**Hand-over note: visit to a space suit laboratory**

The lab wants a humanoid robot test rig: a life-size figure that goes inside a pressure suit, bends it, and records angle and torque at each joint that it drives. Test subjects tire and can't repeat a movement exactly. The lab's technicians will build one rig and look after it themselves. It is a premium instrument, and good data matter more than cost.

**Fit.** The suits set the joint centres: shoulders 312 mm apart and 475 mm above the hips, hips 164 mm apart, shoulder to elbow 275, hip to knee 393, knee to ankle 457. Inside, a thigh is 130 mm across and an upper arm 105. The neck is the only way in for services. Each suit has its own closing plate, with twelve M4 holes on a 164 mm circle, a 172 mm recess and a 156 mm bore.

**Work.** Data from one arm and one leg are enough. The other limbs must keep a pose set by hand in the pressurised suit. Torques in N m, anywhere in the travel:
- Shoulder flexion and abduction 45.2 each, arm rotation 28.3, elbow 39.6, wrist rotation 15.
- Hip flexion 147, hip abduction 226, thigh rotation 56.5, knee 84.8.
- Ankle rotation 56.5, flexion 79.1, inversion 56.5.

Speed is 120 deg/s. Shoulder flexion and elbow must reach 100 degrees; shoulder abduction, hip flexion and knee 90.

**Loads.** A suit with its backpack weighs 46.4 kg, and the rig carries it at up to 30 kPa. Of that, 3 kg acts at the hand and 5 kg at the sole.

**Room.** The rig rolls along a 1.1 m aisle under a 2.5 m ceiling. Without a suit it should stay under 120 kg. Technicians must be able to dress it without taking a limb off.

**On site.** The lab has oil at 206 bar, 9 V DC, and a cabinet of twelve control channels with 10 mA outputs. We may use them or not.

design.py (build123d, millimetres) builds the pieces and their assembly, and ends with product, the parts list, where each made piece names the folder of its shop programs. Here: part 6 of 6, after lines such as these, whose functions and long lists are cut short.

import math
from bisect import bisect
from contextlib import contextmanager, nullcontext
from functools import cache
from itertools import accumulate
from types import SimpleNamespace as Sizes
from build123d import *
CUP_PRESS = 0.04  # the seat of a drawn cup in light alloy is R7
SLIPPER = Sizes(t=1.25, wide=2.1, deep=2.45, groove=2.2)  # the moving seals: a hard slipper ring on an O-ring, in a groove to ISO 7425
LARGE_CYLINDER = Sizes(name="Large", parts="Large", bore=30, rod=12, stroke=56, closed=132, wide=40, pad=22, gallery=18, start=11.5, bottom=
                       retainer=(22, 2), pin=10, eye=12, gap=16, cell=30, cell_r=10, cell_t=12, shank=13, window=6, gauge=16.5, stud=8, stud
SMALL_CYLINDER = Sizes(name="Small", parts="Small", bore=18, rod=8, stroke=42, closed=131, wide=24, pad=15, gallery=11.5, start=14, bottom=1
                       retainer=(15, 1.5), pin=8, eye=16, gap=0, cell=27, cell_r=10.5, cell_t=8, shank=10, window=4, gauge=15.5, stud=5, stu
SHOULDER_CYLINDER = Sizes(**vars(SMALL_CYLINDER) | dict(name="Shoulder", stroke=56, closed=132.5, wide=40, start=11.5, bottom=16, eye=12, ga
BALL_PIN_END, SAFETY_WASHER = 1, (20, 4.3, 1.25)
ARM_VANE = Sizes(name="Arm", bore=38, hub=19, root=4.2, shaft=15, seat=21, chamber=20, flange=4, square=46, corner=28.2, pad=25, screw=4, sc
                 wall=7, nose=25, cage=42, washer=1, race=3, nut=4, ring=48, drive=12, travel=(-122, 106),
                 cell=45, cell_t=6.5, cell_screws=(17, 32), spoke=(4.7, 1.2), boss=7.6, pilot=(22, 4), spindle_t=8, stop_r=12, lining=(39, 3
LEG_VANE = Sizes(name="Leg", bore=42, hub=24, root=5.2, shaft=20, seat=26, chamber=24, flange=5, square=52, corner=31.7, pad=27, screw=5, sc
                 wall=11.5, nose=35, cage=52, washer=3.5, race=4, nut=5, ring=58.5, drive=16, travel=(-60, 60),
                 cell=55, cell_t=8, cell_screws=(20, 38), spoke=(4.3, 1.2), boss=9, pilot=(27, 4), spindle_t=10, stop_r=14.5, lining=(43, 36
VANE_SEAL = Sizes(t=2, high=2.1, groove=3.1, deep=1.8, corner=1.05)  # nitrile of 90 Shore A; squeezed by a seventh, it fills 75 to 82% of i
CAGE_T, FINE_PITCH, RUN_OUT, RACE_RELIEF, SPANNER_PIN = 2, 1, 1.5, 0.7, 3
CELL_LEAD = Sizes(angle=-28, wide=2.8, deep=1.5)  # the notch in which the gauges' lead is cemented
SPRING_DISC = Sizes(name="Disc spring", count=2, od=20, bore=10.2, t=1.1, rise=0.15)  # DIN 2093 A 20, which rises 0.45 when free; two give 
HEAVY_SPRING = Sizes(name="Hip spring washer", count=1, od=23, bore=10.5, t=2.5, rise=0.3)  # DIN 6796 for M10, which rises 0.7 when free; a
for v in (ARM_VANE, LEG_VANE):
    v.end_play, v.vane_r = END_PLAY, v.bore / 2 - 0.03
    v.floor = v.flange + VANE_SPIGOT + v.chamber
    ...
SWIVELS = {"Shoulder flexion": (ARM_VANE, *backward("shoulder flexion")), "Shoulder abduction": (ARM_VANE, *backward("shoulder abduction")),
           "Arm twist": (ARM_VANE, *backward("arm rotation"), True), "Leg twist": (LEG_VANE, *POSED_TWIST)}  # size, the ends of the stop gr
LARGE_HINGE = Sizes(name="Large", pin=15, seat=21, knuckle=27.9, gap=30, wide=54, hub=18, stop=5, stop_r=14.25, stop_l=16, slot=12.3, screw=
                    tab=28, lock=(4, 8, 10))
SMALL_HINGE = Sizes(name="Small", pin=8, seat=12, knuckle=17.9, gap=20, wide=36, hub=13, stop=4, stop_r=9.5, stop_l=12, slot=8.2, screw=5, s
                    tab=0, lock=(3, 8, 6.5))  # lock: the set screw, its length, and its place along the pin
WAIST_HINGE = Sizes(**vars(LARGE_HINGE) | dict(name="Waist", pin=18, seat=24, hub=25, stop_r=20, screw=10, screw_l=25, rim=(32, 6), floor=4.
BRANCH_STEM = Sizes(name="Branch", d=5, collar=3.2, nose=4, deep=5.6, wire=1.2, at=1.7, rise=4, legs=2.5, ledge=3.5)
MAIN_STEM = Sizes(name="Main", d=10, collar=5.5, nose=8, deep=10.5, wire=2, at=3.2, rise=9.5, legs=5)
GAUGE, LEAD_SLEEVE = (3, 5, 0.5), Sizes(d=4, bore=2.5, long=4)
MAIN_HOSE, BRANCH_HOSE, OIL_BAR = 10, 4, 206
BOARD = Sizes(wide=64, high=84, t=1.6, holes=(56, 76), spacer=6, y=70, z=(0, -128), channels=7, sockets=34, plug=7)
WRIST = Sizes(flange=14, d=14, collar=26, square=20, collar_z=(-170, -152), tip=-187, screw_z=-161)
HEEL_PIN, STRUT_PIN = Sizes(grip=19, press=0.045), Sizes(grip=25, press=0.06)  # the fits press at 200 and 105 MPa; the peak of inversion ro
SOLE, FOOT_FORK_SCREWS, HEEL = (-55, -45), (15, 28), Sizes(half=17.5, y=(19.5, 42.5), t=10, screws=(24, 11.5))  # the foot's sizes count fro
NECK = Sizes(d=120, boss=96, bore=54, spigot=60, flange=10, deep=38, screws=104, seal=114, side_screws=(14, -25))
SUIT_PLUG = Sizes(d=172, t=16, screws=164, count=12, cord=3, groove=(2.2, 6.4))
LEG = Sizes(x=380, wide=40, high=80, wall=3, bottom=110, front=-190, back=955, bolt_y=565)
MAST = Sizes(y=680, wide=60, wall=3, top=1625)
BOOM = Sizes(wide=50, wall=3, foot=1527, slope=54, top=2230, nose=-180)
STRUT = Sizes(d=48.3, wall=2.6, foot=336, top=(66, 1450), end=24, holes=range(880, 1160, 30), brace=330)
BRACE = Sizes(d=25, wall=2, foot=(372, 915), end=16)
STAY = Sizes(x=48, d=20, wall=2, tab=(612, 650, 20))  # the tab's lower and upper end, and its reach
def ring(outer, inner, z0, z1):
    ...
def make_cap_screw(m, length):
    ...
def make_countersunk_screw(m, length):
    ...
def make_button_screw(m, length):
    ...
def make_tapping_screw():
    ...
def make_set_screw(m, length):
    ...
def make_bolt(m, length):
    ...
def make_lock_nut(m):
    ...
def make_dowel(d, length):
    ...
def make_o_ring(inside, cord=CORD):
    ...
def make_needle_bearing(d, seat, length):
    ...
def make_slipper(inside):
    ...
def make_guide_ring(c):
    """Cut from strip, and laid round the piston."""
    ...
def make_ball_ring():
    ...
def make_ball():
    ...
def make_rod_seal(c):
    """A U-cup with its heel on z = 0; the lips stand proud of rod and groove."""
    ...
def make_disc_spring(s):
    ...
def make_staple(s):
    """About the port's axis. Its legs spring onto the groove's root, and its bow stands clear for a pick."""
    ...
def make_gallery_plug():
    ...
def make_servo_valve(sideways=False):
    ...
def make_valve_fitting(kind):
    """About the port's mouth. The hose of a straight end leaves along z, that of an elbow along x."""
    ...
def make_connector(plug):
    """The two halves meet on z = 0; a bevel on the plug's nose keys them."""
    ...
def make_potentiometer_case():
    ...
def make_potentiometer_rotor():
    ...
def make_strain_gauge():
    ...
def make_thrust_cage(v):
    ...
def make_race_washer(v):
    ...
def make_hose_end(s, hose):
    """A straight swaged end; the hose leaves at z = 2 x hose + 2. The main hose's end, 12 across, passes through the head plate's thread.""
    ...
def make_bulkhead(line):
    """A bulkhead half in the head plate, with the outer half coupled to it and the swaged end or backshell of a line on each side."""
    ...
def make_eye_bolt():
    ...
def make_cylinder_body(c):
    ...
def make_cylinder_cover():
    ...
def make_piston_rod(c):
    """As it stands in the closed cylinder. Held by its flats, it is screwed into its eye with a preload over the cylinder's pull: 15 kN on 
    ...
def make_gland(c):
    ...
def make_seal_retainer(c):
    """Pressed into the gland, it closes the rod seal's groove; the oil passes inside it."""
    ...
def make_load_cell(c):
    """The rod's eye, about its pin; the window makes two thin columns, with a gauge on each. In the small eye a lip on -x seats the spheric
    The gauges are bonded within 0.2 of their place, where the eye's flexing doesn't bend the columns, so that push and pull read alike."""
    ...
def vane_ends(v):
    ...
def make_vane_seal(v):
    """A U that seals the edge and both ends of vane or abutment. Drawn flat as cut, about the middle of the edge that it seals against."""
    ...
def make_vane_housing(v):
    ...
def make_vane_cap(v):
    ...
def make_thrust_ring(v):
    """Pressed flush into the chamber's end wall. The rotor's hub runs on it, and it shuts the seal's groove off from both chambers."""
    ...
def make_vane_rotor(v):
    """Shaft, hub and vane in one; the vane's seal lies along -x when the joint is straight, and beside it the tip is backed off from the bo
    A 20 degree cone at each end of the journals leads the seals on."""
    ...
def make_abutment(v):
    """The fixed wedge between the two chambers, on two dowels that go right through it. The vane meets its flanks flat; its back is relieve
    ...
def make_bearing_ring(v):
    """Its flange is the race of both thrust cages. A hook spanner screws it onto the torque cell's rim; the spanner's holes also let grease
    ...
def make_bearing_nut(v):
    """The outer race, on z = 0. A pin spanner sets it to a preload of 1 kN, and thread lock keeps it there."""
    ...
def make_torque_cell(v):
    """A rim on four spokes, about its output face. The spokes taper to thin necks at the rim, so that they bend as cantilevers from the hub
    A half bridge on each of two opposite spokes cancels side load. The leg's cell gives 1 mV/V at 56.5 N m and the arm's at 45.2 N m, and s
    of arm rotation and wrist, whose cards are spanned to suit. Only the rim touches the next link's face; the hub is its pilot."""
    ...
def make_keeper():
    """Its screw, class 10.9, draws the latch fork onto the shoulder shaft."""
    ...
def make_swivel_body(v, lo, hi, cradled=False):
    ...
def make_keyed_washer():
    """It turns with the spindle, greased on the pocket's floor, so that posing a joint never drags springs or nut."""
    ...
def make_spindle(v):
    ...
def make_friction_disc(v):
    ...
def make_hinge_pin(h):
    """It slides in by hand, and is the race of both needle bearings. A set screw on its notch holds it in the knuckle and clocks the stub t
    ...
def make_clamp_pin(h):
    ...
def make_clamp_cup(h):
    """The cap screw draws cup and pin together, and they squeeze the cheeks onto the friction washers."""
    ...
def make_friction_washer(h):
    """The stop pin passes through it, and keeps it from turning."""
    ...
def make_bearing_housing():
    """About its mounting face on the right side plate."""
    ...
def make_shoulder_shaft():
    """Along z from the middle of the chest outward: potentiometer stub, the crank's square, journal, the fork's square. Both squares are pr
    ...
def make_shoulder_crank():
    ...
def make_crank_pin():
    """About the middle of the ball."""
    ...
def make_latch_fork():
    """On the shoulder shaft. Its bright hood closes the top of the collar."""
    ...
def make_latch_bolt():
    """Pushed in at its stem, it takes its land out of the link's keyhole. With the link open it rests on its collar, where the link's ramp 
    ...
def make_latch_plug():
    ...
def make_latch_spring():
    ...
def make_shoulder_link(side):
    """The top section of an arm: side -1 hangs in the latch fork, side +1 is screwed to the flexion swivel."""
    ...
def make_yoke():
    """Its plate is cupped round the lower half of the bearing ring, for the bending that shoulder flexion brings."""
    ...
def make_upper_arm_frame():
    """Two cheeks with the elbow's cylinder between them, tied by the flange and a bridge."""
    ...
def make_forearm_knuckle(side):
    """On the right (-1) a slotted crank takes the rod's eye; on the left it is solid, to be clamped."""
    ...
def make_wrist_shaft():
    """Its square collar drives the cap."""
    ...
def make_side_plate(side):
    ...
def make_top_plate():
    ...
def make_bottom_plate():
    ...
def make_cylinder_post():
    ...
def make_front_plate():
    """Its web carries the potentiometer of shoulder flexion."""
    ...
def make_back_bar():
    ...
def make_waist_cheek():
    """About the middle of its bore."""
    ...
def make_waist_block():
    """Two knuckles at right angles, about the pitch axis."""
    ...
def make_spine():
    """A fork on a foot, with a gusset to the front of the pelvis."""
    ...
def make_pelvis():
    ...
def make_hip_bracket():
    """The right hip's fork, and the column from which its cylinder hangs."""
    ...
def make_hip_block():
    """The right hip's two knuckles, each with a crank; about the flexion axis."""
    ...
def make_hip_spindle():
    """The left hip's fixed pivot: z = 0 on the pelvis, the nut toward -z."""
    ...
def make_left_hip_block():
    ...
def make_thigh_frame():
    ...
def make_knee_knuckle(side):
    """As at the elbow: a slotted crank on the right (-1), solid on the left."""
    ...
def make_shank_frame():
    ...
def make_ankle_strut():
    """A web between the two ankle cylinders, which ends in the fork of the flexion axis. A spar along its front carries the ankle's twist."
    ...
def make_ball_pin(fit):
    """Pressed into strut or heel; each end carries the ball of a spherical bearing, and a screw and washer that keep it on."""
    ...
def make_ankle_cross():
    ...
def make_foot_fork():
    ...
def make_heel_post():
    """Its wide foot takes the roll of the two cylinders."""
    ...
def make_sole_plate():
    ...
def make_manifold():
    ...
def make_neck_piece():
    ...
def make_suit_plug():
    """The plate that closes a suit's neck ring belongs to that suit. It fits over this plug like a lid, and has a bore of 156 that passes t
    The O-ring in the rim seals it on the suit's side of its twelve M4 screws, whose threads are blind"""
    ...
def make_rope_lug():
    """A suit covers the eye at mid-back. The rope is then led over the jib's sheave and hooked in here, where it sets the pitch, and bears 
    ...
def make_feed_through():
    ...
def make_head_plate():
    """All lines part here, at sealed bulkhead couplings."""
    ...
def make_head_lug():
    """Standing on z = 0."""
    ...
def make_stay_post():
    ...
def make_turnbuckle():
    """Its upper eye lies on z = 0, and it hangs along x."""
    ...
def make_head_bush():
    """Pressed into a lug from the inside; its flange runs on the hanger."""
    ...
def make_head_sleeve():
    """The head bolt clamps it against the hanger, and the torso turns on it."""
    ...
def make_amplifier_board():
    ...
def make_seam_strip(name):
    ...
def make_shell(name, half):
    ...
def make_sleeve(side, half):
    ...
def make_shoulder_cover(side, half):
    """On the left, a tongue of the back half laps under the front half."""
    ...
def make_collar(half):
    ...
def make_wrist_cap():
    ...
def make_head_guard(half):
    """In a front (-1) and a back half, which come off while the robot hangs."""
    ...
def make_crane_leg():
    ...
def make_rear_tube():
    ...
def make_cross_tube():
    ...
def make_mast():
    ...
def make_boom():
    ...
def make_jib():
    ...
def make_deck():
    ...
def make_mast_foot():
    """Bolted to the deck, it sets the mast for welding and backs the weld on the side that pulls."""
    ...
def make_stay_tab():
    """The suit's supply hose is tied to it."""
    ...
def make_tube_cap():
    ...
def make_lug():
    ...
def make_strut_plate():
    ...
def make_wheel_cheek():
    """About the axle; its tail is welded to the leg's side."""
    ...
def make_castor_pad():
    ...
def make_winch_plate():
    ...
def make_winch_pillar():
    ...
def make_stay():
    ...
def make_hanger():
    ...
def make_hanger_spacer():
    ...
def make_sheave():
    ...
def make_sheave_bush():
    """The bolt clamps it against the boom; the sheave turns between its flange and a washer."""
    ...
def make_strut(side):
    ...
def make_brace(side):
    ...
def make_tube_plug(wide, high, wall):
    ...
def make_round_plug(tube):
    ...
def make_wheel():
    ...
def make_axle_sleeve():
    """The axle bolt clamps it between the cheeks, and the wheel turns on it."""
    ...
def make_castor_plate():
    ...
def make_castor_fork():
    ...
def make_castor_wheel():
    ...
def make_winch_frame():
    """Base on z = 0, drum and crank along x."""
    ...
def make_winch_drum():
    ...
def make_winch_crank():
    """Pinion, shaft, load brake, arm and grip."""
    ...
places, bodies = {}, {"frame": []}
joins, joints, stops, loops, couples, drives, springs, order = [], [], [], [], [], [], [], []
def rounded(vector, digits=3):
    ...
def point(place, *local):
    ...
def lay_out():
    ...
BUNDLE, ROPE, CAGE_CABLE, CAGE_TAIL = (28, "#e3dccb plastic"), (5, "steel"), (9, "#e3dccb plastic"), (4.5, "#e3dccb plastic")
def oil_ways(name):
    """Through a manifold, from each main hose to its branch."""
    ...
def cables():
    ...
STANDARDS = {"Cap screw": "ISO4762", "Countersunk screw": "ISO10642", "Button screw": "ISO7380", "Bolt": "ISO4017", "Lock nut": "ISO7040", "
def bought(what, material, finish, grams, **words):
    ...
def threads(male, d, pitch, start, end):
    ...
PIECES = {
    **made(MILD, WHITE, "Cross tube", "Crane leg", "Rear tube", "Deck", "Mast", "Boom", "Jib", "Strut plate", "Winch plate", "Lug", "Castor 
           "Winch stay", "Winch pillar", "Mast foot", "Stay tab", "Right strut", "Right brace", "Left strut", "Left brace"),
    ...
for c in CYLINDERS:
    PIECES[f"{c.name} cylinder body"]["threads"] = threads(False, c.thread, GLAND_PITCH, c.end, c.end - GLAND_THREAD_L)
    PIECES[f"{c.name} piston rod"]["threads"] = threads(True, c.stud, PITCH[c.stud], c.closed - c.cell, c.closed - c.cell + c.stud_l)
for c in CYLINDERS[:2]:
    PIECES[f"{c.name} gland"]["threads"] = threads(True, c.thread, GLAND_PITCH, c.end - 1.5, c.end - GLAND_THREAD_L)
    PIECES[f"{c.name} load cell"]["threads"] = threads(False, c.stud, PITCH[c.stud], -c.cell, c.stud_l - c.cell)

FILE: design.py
for v in (ARM_VANE, LEG_VANE):
    PIECES[f"{v.name} vane housing"]["threads"] = threads(True, v.nose, FINE_PITCH, v.front, v.front - v.nut)
    PIECES[f"{v.name} bearing nut"]["threads"] = threads(False, v.nose, FINE_PITCH, v.nut, RACE_RELIEF)
    PIECES[f"{v.name} torque cell"]["threads"] = threads(True, v.cell, FINE_PITCH, 0, RUN_OUT - v.cell_t)
    PIECES[f"{v.name} bearing ring"]["threads"] = threads(False, v.cell, FINE_PITCH, v.face - CELL_LEAD.deep, v.face - v.cell_t + RUN_OUT)


STILL = {"waist pitch": 0, "waist roll": 0, "right latch hinge": 0}  # clamped or latched during a test


def chamber_tolerances(v):
    """The faces that set a vane's end play: a datum on each piece, and the face that is held to it."""
    r, rim, (lo, hi), beside = (v.bore + v.hub) / 4, v.square / 2 - 1, vane_ends(v), VANE_SEAL.groove / 2 + 0.6
    faces = {"vane housing": ((0, rim, v.flange), (0, r, v.floor), 0.02), "vane cap": ((0, rim, v.flange), (0, r, v.floor - v.chamber), 0.02),
             "vane rotor": ((-r, beside, lo), (-r, beside, hi), 0.01), "abutment": ((r + 2, beside, lo), (r + 2, beside, hi), 0.01)}
    return {f"{v.name} {piece}": {"general": "ISO 2768-fH", "datums": [list(datum)], "features": [{"at": list(face), "place": band, "ra": 0.4}]} for piece, (datum, face, band) in faces.items()}


def standard(name):
    kind, size = name.rsplit(" ", 1)
    if kind == "Dowel":
        d, length = map(int, size.split("x"))
        return bought(f"hardened dowel pin {d} m6 x {length}, steel, ISO 8734", "hardened steel, 60 HRC", "steel", round(0.00616 * d * d * length, 1))
    return {"bought": f"{STANDARDS[kind]} {size}"}


def copies(name, piece):
    return [place * piece for place in places[name]]


if __name__ == "__main__":
    lay_out()
    assembly = Compound(children=[
        *copies("Cross tube", make_cross_tube()),  # Cross tube
        *copies("Tube cap", make_tube_cap()),  # Tube cap
        *copies("Crane leg", make_crane_leg()),  # Crane leg
        *copies("Rear tube", make_rear_tube()),  # Rear tube
        *copies("Deck", make_deck()),  # Deck
        *copies("Mast foot", make_mast_foot()),  # Mast foot
        *copies("Bolt M8x20", make_bolt(8, 20)),  # Bolt M8x20
        *copies("Lock nut M8", make_lock_nut(8)),  # Lock nut M8
        *copies("Mast", make_mast()),  # Mast
        *copies("Boom", make_boom()),  # Boom
        *copies("Jib", make_jib()),  # Jib
        *copies("Hanger", make_hanger()),  # Hanger
        *copies("Strut plate", make_strut_plate()),  # Strut plate
        *copies("Winch plate", make_winch_plate()),  # Winch plate
        *copies("Winch pillar", make_winch_pillar()),  # Winch pillar
        *copies("Winch stay", make_stay()),  # Winch stay
        *copies("Stay tab", make_stay_tab()),  # Stay tab
        *copies("Lug", make_lug()),  # Lug
        *copies("Castor pad", make_castor_pad()),  # Castor pad
        *copies("Wheel cheek", make_wheel_cheek()),  # Wheel cheek
        *copies("Mast plug", make_tube_plug(MAST.wide, MAST.wide, MAST.wall)),  # Mast plug
        *copies("Stay plug", make_round_plug(STAY)),  # Stay plug
        *copies("Jib plug", make_tube_plug(BOOM.wide, BOOM.wide, BOOM.wall)),  # Jib plug
        *copies("Leg plug", make_tube_plug(LEG.wide, LEG.high, LEG.wall)),  # Leg plug
        *copies("Bolt M10x55", make_bolt(10, 55)),  # Bolt M10x55
        *copies("Lock nut M10", make_lock_nut(10)),  # Lock nut M10
        *copies("Wheel", make_wheel()),  # Wheel
        *copies("Axle sleeve", make_axle_sleeve()),  # Axle sleeve
        *copies("Bolt M12x70", make_bolt(12, 70)),  # Bolt M12x70
        *copies("Lock nut M12", make_lock_nut(12)),  # Lock nut M12
        *copies("Castor plate", make_castor_plate()),  # Castor plate
        *copies("Castor fork", make_castor_fork()),  # Castor fork
        *copies("Castor wheel", make_castor_wheel()),  # Castor wheel
        *copies("Bolt M8x12, thread lock", make_bolt(8, 12)),  # Bolt M8x12, thread lock
        *copies("Right strut", make_strut(-1)),  # Right strut
        *copies("Strut plug", make_round_plug(STRUT)),  # Strut plug
        *copies("Bolt M10x70", make_bolt(10, 70)),  # Bolt M10x70
        *copies("Right brace", make_brace(-1)),  # Right brace
        *copies("Brace plug", make_round_plug(BRACE)),  # Brace plug
        *copies("Bolt M10x50", make_bolt(10, 50)),  # Bolt M10x50
        *copies("Bolt M10x90", make_bolt(10, 90)),  # Bolt M10x90
        *copies("Left strut", make_strut(1)),  # Left strut
        *copies("Left brace", make_brace(1)),  # Left brace
        *copies("Winch frame", make_winch_frame()),  # Winch frame
        *copies("Winch drum", make_winch_drum()),  # Winch drum
        *copies("Winch crank", make_winch_crank()),  # Winch crank
        *copies("Sheave bush", make_sheave_bush()),  # Sheave bush
        *copies("Sheave", make_sheave()),  # Sheave
        *copies("Washer M12", ring(24, 13, 0, 2.5)),  # Washer M12
        *copies("Bolt M12x100", make_bolt(12, 100)),  # Bolt M12x100
        *copies("Bottom plate", make_bottom_plate()),  # Bottom plate
        *copies("Waist cheek", make_waist_cheek()),  # Waist cheek
        *copies("Cap screw M6x20", make_cap_screw(6, 20)),  # Cap screw M6x20
        *copies("Cylinder post", make_cylinder_post()),  # Cylinder post
        *copies("Cap screw M6x16", make_cap_screw(6, 16)),  # Cap screw M6x16
        *copies("Shoulder cylinder body", make_cylinder_body(SHOULDER_CYLINDER)),  # Shoulder cylinder body
        *copies("Gallery plug", make_gallery_plug()),  # Gallery plug
        *copies("Eye bush", ring(12 + CUP_PRESS, 10.06, 0, 12)),  # Eye bush
        *copies("Cylinder cover", make_cylinder_cover()),  # Cylinder cover
        *copies("Button screw M3x6", make_button_screw(3, 6)),  # Button screw M3x6
        *copies("Shoulder piston rod", make_piston_rod(SHOULDER_CYLINDER)),  # Shoulder piston rod
        *copies("Small piston guide ring", make_guide_ring(SMALL_CYLINDER)),  # Small piston guide ring
        *copies("Small piston O-ring", make_o_ring(SMALL_CYLINDER.bore - 5)),  # Small piston O-ring
        *copies("Small piston seal", make_slipper(SMALL_CYLINDER.bore - 2 * SLIPPER.t)),  # Small piston seal
        *copies("Small gland", make_gland(SMALL_CYLINDER)),  # Small gland
        *copies("Small gland O-ring", make_o_ring(SMALL_CYLINDER.seat - 2.5)),  # Small gland O-ring
        *copies("Small rod seal", make_rod_seal(SMALL_CYLINDER)),  # Small rod seal
        *copies("Small seal retainer", make_seal_retainer(SMALL_CYLINDER)),  # Small seal retainer
        *copies("Small load cell", make_load_cell(SMALL_CYLINDER)),  # Small load cell
        *copies("Spherical bearing ring", make_ball_ring()),  # Spherical bearing ring
        *copies("Spherical bearing ball", make_ball()),  # Spherical bearing ball
        *copies("Strain gauge", make_strain_gauge()),  # Strain gauge
        *copies("Port O-ring", make_o_ring(3, 1)),  # Port O-ring
        *copies("Servo valve", make_servo_valve()),  # Servo valve
        *copies("Joint socket", make_connector(plug=False)),  # Joint socket
        *copies("Joint plug", make_connector(plug=True)),  # Joint plug
        *copies("Cap screw M3x14", make_cap_screw(3, 14)),  # Cap screw M3x14
        *copies("Dowel 10x40", make_dowel(10, 40)),  # Dowel 10x40
        *copies("Right side plate", make_side_plate(-1)),  # Right side plate
        *copies("Bearing housing", make_bearing_housing()),  # Bearing housing
        *copies("Needle bearing 20x26", make_needle_bearing(20, 26, 12)),  # Needle bearing 20x26
        *copies("Cap screw M4x20", make_cap_screw(4, 20)),  # Cap screw M4x20
        *copies("Shoulder shaft", make_shoulder_shaft()),  # Shoulder shaft
        *copies("Shoulder crank", make_shoulder_crank()),  # Shoulder crank
        *copies("Crank pin", make_crank_pin()),  # Crank pin
        *copies("Shaft washer", ring(28, 20.1, 0, 0.97)),  # Shaft washer
        *copies("Latch fork", make_latch_fork()),  # Latch fork
        *copies("Arm keeper", make_keeper()),  # Arm keeper
        *copies("Countersunk screw M6x16", make_countersunk_screw(6, 16)),  # Countersunk screw M6x16
        *copies("Manifold", make_manifold()),  # Manifold
        *copies("Cap screw M4x25", make_cap_screw(4, 25)),  # Cap screw M4x25
        *copies("Countersunk screw M5x16", make_countersunk_screw(5, 16)),  # Countersunk screw M5x16
        *copies("Washer M4", ring(9, 4.3, 0, 0.8)),  # Washer M4
        *copies("Button screw M4x6", make_button_screw(4, 6)),  # Button screw M4x6
        *copies("Branch hose end", make_hose_end(BRANCH_STEM, BRANCH_HOSE)),  # Branch hose end
        *copies("Branch staple", make_staple(BRANCH_STEM)),  # Branch staple
        *copies("Main hose end", make_hose_end(MAIN_STEM, MAIN_HOSE)),  # Main hose end
        *copies("Main staple", make_staple(MAIN_STEM)),  # Main staple
        *copies("Valve hose end", make_valve_fitting("straight")),  # Valve hose end
        *copies("Top plate", make_top_plate()),  # Top plate
        *copies("Back bar", make_back_bar()),  # Back bar
        *copies("Left side plate", make_side_plate(1)),  # Left side plate
        *copies("Shoulder flexion swivel body", make_swivel_body(*SWIVELS["Shoulder flexion"])),  # Shoulder flexion swivel body
        *copies("Cap screw M4x40", make_cap_screw(4, 40)),  # Cap screw M4x40
        *copies("Arm friction disc", make_friction_disc(ARM_VANE)),  # Arm friction disc
        *copies("Arm spindle", make_spindle(ARM_VANE)),  # Arm spindle
        *copies("Dowel 5x12", make_dowel(5, 12)),  # Dowel 5x12
        *copies("Keyed washer", make_keyed_washer()),  # Keyed washer
        *copies("Hip spring washer", make_disc_spring(HEAVY_SPRING)),  # Hip spring washer
        *copies("Front plate", make_front_plate()),  # Front plate
        *copies("Countersunk screw M4x16", make_countersunk_screw(4, 16)),  # Countersunk screw M4x16
        *copies("Potentiometer case", make_potentiometer_case()),  # Potentiometer case
        *copies("Potentiometer rotor", make_potentiometer_rotor()),  # Potentiometer rotor
        *copies("Button screw M2.5x6", make_button_screw(2.5, 6)),  # Button screw M2.5x6
        *copies("Board spacer", ring(6, 3.2, 0, BOARD.spacer)),  # Board spacer
        *copies("Amplifier board", make_amplifier_board()),  # Amplifier board
        *copies("Cap screw M3x12", make_cap_screw(3, 12)),  # Cap screw M3x12
        *copies("Eye bolt", make_eye_bolt()),  # Eye bolt
        *copies("Neck piece", make_neck_piece()),  # Neck piece
        *copies("Suit plug", make_suit_plug()),  # Suit plug
        *copies("Suit spigot O-ring", make_o_ring(SUIT_PLUG.d - 5, SUIT_PLUG.cord)),  # Suit spigot O-ring
        *copies("Suit plug O-ring", make_o_ring(NECK.seal)),  # Suit plug O-ring
        *copies("Feed-through", make_feed_through()),  # Feed-through
        *copies("Bonded seal", ring(11, 6.7, 0, 1)),  # Bonded seal
        *copies("Cap screw M6x35", make_cap_screw(6, 35)),  # Cap screw M6x35
        *copies("Rope lug", make_rope_lug()),  # Rope lug
        *copies("Head plate O-ring", make_o_ring(NECK.spigot)),  # Head plate O-ring
        *copies("Head plate", make_head_plate()),  # Head plate
        *copies("Bulkhead coupling", make_bulkhead(MAIN_HOSE)),  # Bulkhead coupling
        *copies("Bulkhead connector", make_bulkhead(CAGE_CABLE[0])),  # Bulkhead connector
        *copies("Head lug", make_head_lug()),  # Head lug
        *copies("Head bush", make_head_bush()),  # Head bush
        *copies("Cap screw M6x30", make_cap_screw(6, 30)),  # Cap screw M6x30
        *copies("Cap screw M5x25", make_cap_screw(5, 25)),  # Cap screw M5x25
        *copies("Head guard, front half", make_head_guard(-1)),  # Head guard, front half
        *copies("Head guard, back half", make_head_guard(1)),  # Head guard, back half
        *copies("Button screw M3x8", make_button_screw(3, 8)),  # Button screw M3x8
        *copies("Stay post", make_stay_post()),  # Stay post
        *copies("Turnbuckle", make_turnbuckle()),  # Turnbuckle
        *copies("Cap screw M6x60", make_cap_screw(6, 60)),  # Cap screw M6x60
        *copies("Hanger spacer", make_hanger_spacer()),  # Hanger spacer
        *copies("Head sleeve", make_head_sleeve()),  # Head sleeve
        *copies("Washer M16", ring(30, 17, 0, 3)),  # Washer M16
        *copies("Bolt M16x130", make_bolt(16, 130)),  # Bolt M16x130
        *copies("Lock nut M16", make_lock_nut(16)),  # Lock nut M16
        *copies("Waist block", make_waist_block()),  # Waist block
        *copies("Waist friction washer", make_friction_washer(WAIST_HINGE)),  # Waist friction washer
        *copies("Dowel 5x16", make_dowel(5, 16)),  # Dowel 5x16
        *copies("Waist clamp pin", make_clamp_pin(WAIST_HINGE)),  # Waist clamp pin
        *copies("Waist clamp cup", make_clamp_cup(WAIST_HINGE)),  # Waist clamp cup
        *copies("Cap screw M10x25", make_cap_screw(10, 25)),  # Cap screw M10x25
        *copies("Pelvis", make_pelvis()),  # Pelvis
        *copies("Washer M6", ring(12, 6.4, 0, 1.6)),  # Washer M6
        *copies("Cap screw M6x10", make_cap_screw(6, 10)),  # Cap screw M6x10
        *copies("Spine", make_spine()),  # Spine
        *copies("Dowel 6x16", make_dowel(6, 16)),  # Dowel 6x16
        *copies("Hip bracket", make_hip_bracket()),  # Hip bracket
        *copies("Hip block", make_hip_block()),  # Hip block
        *copies("Needle bearing 15x21", make_needle_bearing(15, 21, 12)),  # Needle bearing 15x21
        *copies("Large thrust washer", ring(LARGE_HINGE.shim, LARGE_HINGE.pin + 0.1, 0, 1)),  # Large thrust washer
        *copies("Large hinge pin", make_hinge_pin(LARGE_HINGE)),  # Large hinge pin
        *copies("Set screw M4x8", make_set_screw(4, 8)),  # Set screw M4x8
        *copies("Large cylinder body", make_cylinder_body(LARGE_CYLINDER)),  # Large cylinder body
        *copies("Large piston rod", make_piston_rod(LARGE_CYLINDER)),  # Large piston rod
        *copies("Large piston guide ring", make_guide_ring(LARGE_CYLINDER)),  # Large piston guide ring
        *copies("Large piston O-ring", make_o_ring(LARGE_CYLINDER.bore - 5)),  # Large piston O-ring
        *copies("Large piston seal", make_slipper(LARGE_CYLINDER.bore - 2 * SLIPPER.t)),  # Large piston seal
        *copies("Large gland", make_gland(LARGE_CYLINDER)),  # Large gland
        *copies("Large gland O-ring", make_o_ring(LARGE_CYLINDER.seat - 2.5)),  # Large gland O-ring
        *copies("Large rod seal", make_rod_seal(LARGE_CYLINDER)),  # Large rod seal
        *copies("Large seal retainer", make_seal_retainer(LARGE_CYLINDER)),  # Large seal retainer
        *copies("Large load cell", make_load_cell(LARGE_CYLINDER)),  # Large load cell
        *copies("Valve port plug", make_valve_fitting("plug")),  # Valve port plug
        *copies("Dowel 10x28", make_dowel(10, 28)),  # Dowel 10x28
        *copies("Cap screw M6x40", make_cap_screw(6, 40)),  # Cap screw M6x40
        *copies("Thigh frame", make_thigh_frame()),  # Thigh frame
        *copies("Dowel 10x55", make_dowel(10, 55)),  # Dowel 10x55
        *copies("Leg vane housing", make_vane_housing(LEG_VANE)),  # Leg vane housing
        *copies("Leg vane shaft O-ring", make_o_ring(LEG_VANE.shaft + 2 * SLIPPER.t)),  # Leg vane shaft O-ring
        *copies("Leg vane shaft seal", make_slipper(LEG_VANE.shaft)),  # Leg vane shaft seal
        *copies("Leg thrust ring", make_thrust_ring(LEG_VANE)),  # Leg thrust ring
        *copies("Leg vane rotor", make_vane_rotor(LEG_VANE)),  # Leg vane rotor
        *copies("Leg vane blade", make_vane_seal(LEG_VANE)),  # Leg vane blade
        *copies("Leg abutment", make_abutment(LEG_VANE)),  # Leg abutment
        *copies("Dowel 4x32", make_dowel(4, 32)),  # Dowel 4x32
        *copies("Leg vane cap O-ring", make_o_ring(LEG_VANE.bore)),  # Leg vane cap O-ring
        *copies("Leg vane cap", make_vane_cap(LEG_VANE)),  # Leg vane cap
        *copies("Cap screw M5x50", make_cap_screw(5, 50)),  # Cap screw M5x50
        *copies("Leg race washer", make_race_washer(LEG_VANE)),  # Leg race washer
        *copies("Leg thrust cage", make_thrust_cage(LEG_VANE)),  # Leg thrust cage
        *copies("Leg bearing ring", make_bearing_ring(LEG_VANE)),  # Leg bearing ring
        *copies("Leg bearing nut", make_bearing_nut(LEG_VANE)),  # Leg bearing nut
        *copies("Leg torque cell", make_torque_cell(LEG_VANE)),  # Leg torque cell
        *copies("Right knee knuckle", make_knee_knuckle(-1)),  # Right knee knuckle
        *copies("Cap screw M5x20", make_cap_screw(5, 20)),  # Cap screw M5x20
        *copies("Shank frame", make_shank_frame()),  # Shank frame
        *copies("Lead sleeve", ring(LEAD_SLEEVE.d + 0.1, LEAD_SLEEVE.bore, 0, LEAD_SLEEVE.long)),  # Lead sleeve
        *copies("Ankle strut", make_ankle_strut()),  # Ankle strut
        *copies("Sole plate", make_sole_plate()),  # Sole plate
        *copies("Foot fork", make_foot_fork()),  # Foot fork
        *copies("Ankle cross", make_ankle_cross()),  # Ankle cross
        *copies("Needle bearing 8x12", make_needle_bearing(8, 12, 8)),  # Needle bearing 8x12
        *copies("Small thrust washer", ring(SMALL_HINGE.shim, SMALL_HINGE.pin + 0.1, 0, 1)),  # Small thrust washer
        *copies("Small hinge pin", make_hinge_pin(SMALL_HINGE)),  # Small hinge pin
        *copies("Set screw M3x8", make_set_screw(3, 8)),  # Set screw M3x8
        *copies("Heel post", make_heel_post()),  # Heel post
        *copies("Ball pin", make_ball_pin(HEEL_PIN)),  # Ball pin
        *copies("Strut ball pin", make_ball_pin(STRUT_PIN)),  # Strut ball pin
        *copies("Small cylinder body", make_cylinder_body(SMALL_CYLINDER)),  # Small cylinder body
        *copies("Small piston rod", make_piston_rod(SMALL_CYLINDER)),  # Small piston rod
        *copies("Safety washer", ring(*SAFETY_WASHER[:2], 0, SAFETY_WASHER[2])),  # Safety washer
        *copies("Right foot shell A", make_shell("foot", 1)),  # Right foot shell A
        *copies("Foot seam strip", make_seam_strip("foot")),  # Foot seam strip
        *copies("Tapping screw 2.2x6.5", make_tapping_screw()),  # Tapping screw 2.2x6.5
        *copies("Cap screw M3x8", make_cap_screw(3, 8)),  # Cap screw M3x8
        *copies("Right foot shell B", make_shell("foot", -1)),  # Right foot shell B
        *copies("Reducing hose end", make_hose_end(MAIN_STEM, BRANCH_HOSE)),  # Reducing hose end
        *copies("Right ankle shell A", make_shell("ankle", 1)),  # Right ankle shell A
        *copies("Ankle seam strip", make_seam_strip("ankle")),  # Ankle seam strip
        *copies("Right ankle shell B", make_shell("ankle", -1)),  # Right ankle shell B
        *copies("Right shank shell A", make_shell("shank", 1)),  # Right shank shell A
        *copies("Shank seam strip", make_seam_strip("shank")),  # Shank seam strip
        *copies("Right shank shell B", make_shell("shank", -1)),  # Right shank shell B
        *copies("Right knee shell A", make_shell("knee", 1)),  # Right knee shell A
        *copies("Knee seam strip", make_seam_strip("knee")),  # Knee seam strip
        *copies("Right knee shell B", make_shell("knee", -1)),  # Right knee shell B
        *copies("Right thigh shell A", make_shell("thigh", 1)),  # Right thigh shell A
        *copies("Thigh seam strip", make_seam_strip("thigh")),  # Thigh seam strip
        *copies("Right thigh shell B", make_shell("thigh", -1)),  # Right thigh shell B
        *copies("Hip spindle", make_hip_spindle()),  # Hip spindle
        *copies("Dowel 5x10", make_dowel(5, 10)),  # Dowel 5x10
        *copies("Leg friction disc", make_friction_disc(LEG_VANE)),  # Leg friction disc
        *copies("Left hip block", make_left_hip_block()),  # Left hip block
        *copies("Cap screw M8x30", make_cap_screw(8, 30)),  # Cap screw M8x30
        *copies("Leg twist swivel body", make_swivel_body(*SWIVELS["Leg twist"])),  # Leg twist swivel body
        *copies("Leg spindle", make_spindle(LEG_VANE)),  # Leg spindle
        *copies("Dowel 5x14", make_dowel(5, 14)),  # Dowel 5x14
        *copies("Disc spring", make_disc_spring(SPRING_DISC)),  # Disc spring
        *copies("Left knee knuckle", make_knee_knuckle(1)),  # Left knee knuckle
        *copies("Small friction washer", make_friction_washer(SMALL_HINGE)),  # Small friction washer
        *copies("Dowel 4x12", make_dowel(4, 12)),  # Dowel 4x12
        *copies("Small clamp pin", make_clamp_pin(SMALL_HINGE)),  # Small clamp pin
        *copies("Small clamp cup", make_clamp_cup(SMALL_HINGE)),  # Small clamp cup
        *copies("Cap screw M5x16", make_cap_screw(5, 16)),  # Cap screw M5x16
        *copies("Left foot shell A", make_shell("foot", 1)),  # Left foot shell A
        *copies("Left foot shell B", make_shell("foot", -1)),  # Left foot shell B
        *copies("Large friction washer", make_friction_washer(LARGE_HINGE)),  # Large friction washer
        *copies("Large clamp pin", make_clamp_pin(LARGE_HINGE)),  # Large clamp pin
        *copies("Large clamp cup", make_clamp_cup(LARGE_HINGE)),  # Large clamp cup
        *copies("Cap screw M8x20", make_cap_screw(8, 20)),  # Cap screw M8x20
        *copies("Left ankle shell A", make_shell("ankle", 1)),  # Left ankle shell A
        *copies("Left ankle shell B", make_shell("ankle", -1)),  # Left ankle shell B
        *copies("Left shank shell A", make_shell("shank", 1)),  # Left shank shell A
        *copies("Left shank shell B", make_shell("shank", -1)),  # Left shank shell B
        *copies("Left knee shell A", make_shell("knee", 1)),  # Left knee shell A
        *copies("Left knee shell B", make_shell("knee", -1)),  # Left knee shell B
        *copies("Left thigh shell A", make_shell("thigh", 1)),  # Left thigh shell A
        *copies("Left thigh shell B", make_shell("thigh", -1)),  # Left thigh shell B
        *copies("Right shoulder link", make_shoulder_link(-1)),  # Right shoulder link
        *copies("Dowel 8x32", make_dowel(8, 32)),  # Dowel 8x32
        *copies("Latch bolt", make_latch_bolt()),  # Latch bolt
        *copies("Latch spring", make_latch_spring()),  # Latch spring
        *copies("Latch plug", make_latch_plug()),  # Latch plug
        *copies("Arm vane housing", make_vane_housing(ARM_VANE)),  # Arm vane housing
        *copies("Arm vane shaft O-ring", make_o_ring(ARM_VANE.shaft + 2 * SLIPPER.t)),  # Arm vane shaft O-ring
        *copies("Arm vane shaft seal", make_slipper(ARM_VANE.shaft)),  # Arm vane shaft seal
        *copies("Arm thrust ring", make_thrust_ring(ARM_VANE)),  # Arm thrust ring
        *copies("Arm vane rotor", make_vane_rotor(ARM_VANE)),  # Arm vane rotor
        *copies("Arm vane blade", make_vane_seal(ARM_VANE)),  # Arm vane blade
        *copies("Arm abutment", make_abutment(ARM_VANE)),  # Arm abutment
        *copies("Dowel 4x28", make_dowel(4, 28)),  # Dowel 4x28
        *copies("Arm vane cap O-ring", make_o_ring(ARM_VANE.bore)),  # Arm vane cap O-ring
        *copies("Arm vane cap", make_vane_cap(ARM_VANE)),  # Arm vane cap
        *copies("Servo valve, side tails", make_servo_valve(sideways=True)),  # Servo valve, side tails
        *copies("Arm race washer", make_race_washer(ARM_VANE)),  # Arm race washer
        *copies("Arm thrust cage", make_thrust_cage(ARM_VANE)),  # Arm thrust cage
        *copies("Arm bearing ring", make_bearing_ring(ARM_VANE)),  # Arm bearing ring
        *copies("Arm bearing nut", make_bearing_nut(ARM_VANE)),  # Arm bearing nut
        *copies("Arm torque cell", make_torque_cell(ARM_VANE)),  # Arm torque cell
        *copies("Valve hose elbow", make_valve_fitting("elbow")),  # Valve hose elbow
        *copies("Yoke", make_yoke()),  # Yoke
        *copies("Upper arm frame", make_upper_arm_frame()),  # Upper arm frame
        *copies("Cap screw M4x14", make_cap_screw(4, 14)),  # Cap screw M4x14
        *copies("Right forearm knuckle", make_forearm_knuckle(-1)),  # Right forearm knuckle
        *copies("Wrist shaft", make_wrist_shaft()),  # Wrist shaft
        *copies("Dowel 8x18", make_dowel(8, 18)),  # Dowel 8x18
        *copies("Dowel 8x35", make_dowel(8, 35)),  # Dowel 8x35
        *copies("Right upper arm shell A", make_shell("upper arm", 1)),  # Right upper arm shell A

        *copies("Upper arm seam strip", make_seam_strip("upper arm")),  # Upper arm seam strip
        *copies("Right upper arm shell B", make_shell("upper arm", -1)),  # Right upper arm shell B
        *copies("Right forearm shell A", make_shell("forearm", 1)),  # Right forearm shell A
        *copies("Forearm seam strip", make_seam_strip("forearm")),  # Forearm seam strip
        *copies("Right forearm shell B", make_shell("forearm", -1)),  # Right forearm shell B
        *copies("Wrist cap", make_wrist_cap()),  # Wrist cap
        *copies("Cap screw M4x10", make_cap_screw(4, 10)),  # Cap screw M4x10
        *copies("Right sleeve, front half", make_sleeve(-1, -1)),  # Right sleeve, front half
        *copies("Right shoulder cover, front half", make_shoulder_cover(-1, -1)),  # Right shoulder cover, front half
        *copies("Shoulder collar, front half", make_collar(-1)),  # Shoulder collar, front half
        *copies("Right sleeve, back half", make_sleeve(-1, 1)),  # Right sleeve, back half
        *copies("Right shoulder cover, back half", make_shoulder_cover(-1, 1)),  # Right shoulder cover, back half
        *copies("Shoulder collar, back half", make_collar(1)),  # Shoulder collar, back half
        *copies("Left shoulder link", make_shoulder_link(1)),  # Left shoulder link
        *copies("Cap screw M4x12", make_cap_screw(4, 12)),  # Cap screw M4x12
        *copies("Shoulder abduction swivel body", make_swivel_body(*SWIVELS["Shoulder abduction"])),  # Shoulder abduction swivel body
        *copies("Arm twist swivel body", make_swivel_body(*SWIVELS["Arm twist"])),  # Arm twist swivel body
        *copies("Left forearm knuckle", make_forearm_knuckle(1)),  # Left forearm knuckle
        *copies("Left upper arm shell A", make_shell("upper arm", 1)),  # Left upper arm shell A
        *copies("Left upper arm shell B", make_shell("upper arm", -1)),  # Left upper arm shell B
        *copies("Left forearm shell A", make_shell("forearm", 1)),  # Left forearm shell A
        *copies("Left forearm shell B", make_shell("forearm", -1)),  # Left forearm shell B
        *copies("Left sleeve, front half", make_sleeve(1, -1)),  # Left sleeve, front half
        *copies("Left shoulder cover, front half", make_shoulder_cover(1, -1)),  # Left shoulder cover, front half
        *copies("Left sleeve, back half", make_sleeve(1, 1)),  # Left sleeve, back half
        *copies("Left shoulder cover, back half", make_shoulder_cover(1, 1)),  # Left shoulder cover, back half
    ])
    product = {
        "name": "Robotic space suit tester, a hydraulic humanoid robot on its floor crane",
        "yearly": 1,
        "pieces": {name: PIECES.get(name) or standard(name) for name in places},
        "bodies": bodies, "joins": joins, "joints": joints, "stops": stops, "loops": loops, "couples": couples, "drives": drives, "springs": springs, "order": order,
        "cables": cables(),
        "tools": [{"on": "Wrist shaft-1", "at": rounded(point(places["Wrist shaft"][0], 0, 0, WRIST.tip)), "payload_kg": 3},
                  {"on": "Sole plate-1", "at": rounded(point(places["Sole plate"][0], 0, -20, SOLE[0])), "payload_kg": 5}],  # its leg and boot
        "carries": [{"on": ["Suit plug-1"], "newtons": 455}],  # a suit of 46.4 kg with its backpack
        "show": [
            {"move": {"right shoulder flexion": 70, "right elbow": 80, "right hip flexion": 65, "right knee": 85, "right ankle flexion": -35, **STILL}, "seconds": 1.5},
            {"move": {"right shoulder flexion": 20, "right shoulder abduction": 70, "right arm rotation": 50, "right wrist": 80, "right hip flexion": 35, "right knee": 10, "right hip abduction": 22,
                      "right thigh rotation": 30, "right ankle rotation": 30, "right ankle inversion": 12, **STILL}, "seconds": 1.5},
            {"move": {"right shoulder flexion": -15, "right shoulder abduction": 15, "right arm rotation": -40, "right elbow": 30, "right wrist": -60, "right hip flexion": -15, "right knee": 40,
                      "right hip abduction": 5, "right thigh rotation": -15, "right ankle rotation": -20, "right ankle flexion": 8, "right ankle inversion": -10, **STILL}, "seconds": 1.5},
            {"move": {drive["joint"]: 0 for drive in drives} | STILL, "seconds": 1.5}],
        "tolerances": {**chamber_tolerances(ARM_VANE), **chamber_tolerances(LEG_VANE), "together": [["Pelvis", "Hip bracket"]]},
        "spec": {"grams": 95000,
                 "volts": 9, "flows": oil_ways("chest") + oil_ways("hip"),
                 "loads": [{"in": f"{piece}-1", "bar": OIL_BAR} for piece in ("Large cylinder body", "Small cylinder body", "Shoulder cylinder body", "Arm vane housing", "Leg vane housing")],
                 "mates": [["Suit plug-1", f"PCD {SUIT_PLUG.screws}"]]},
    }
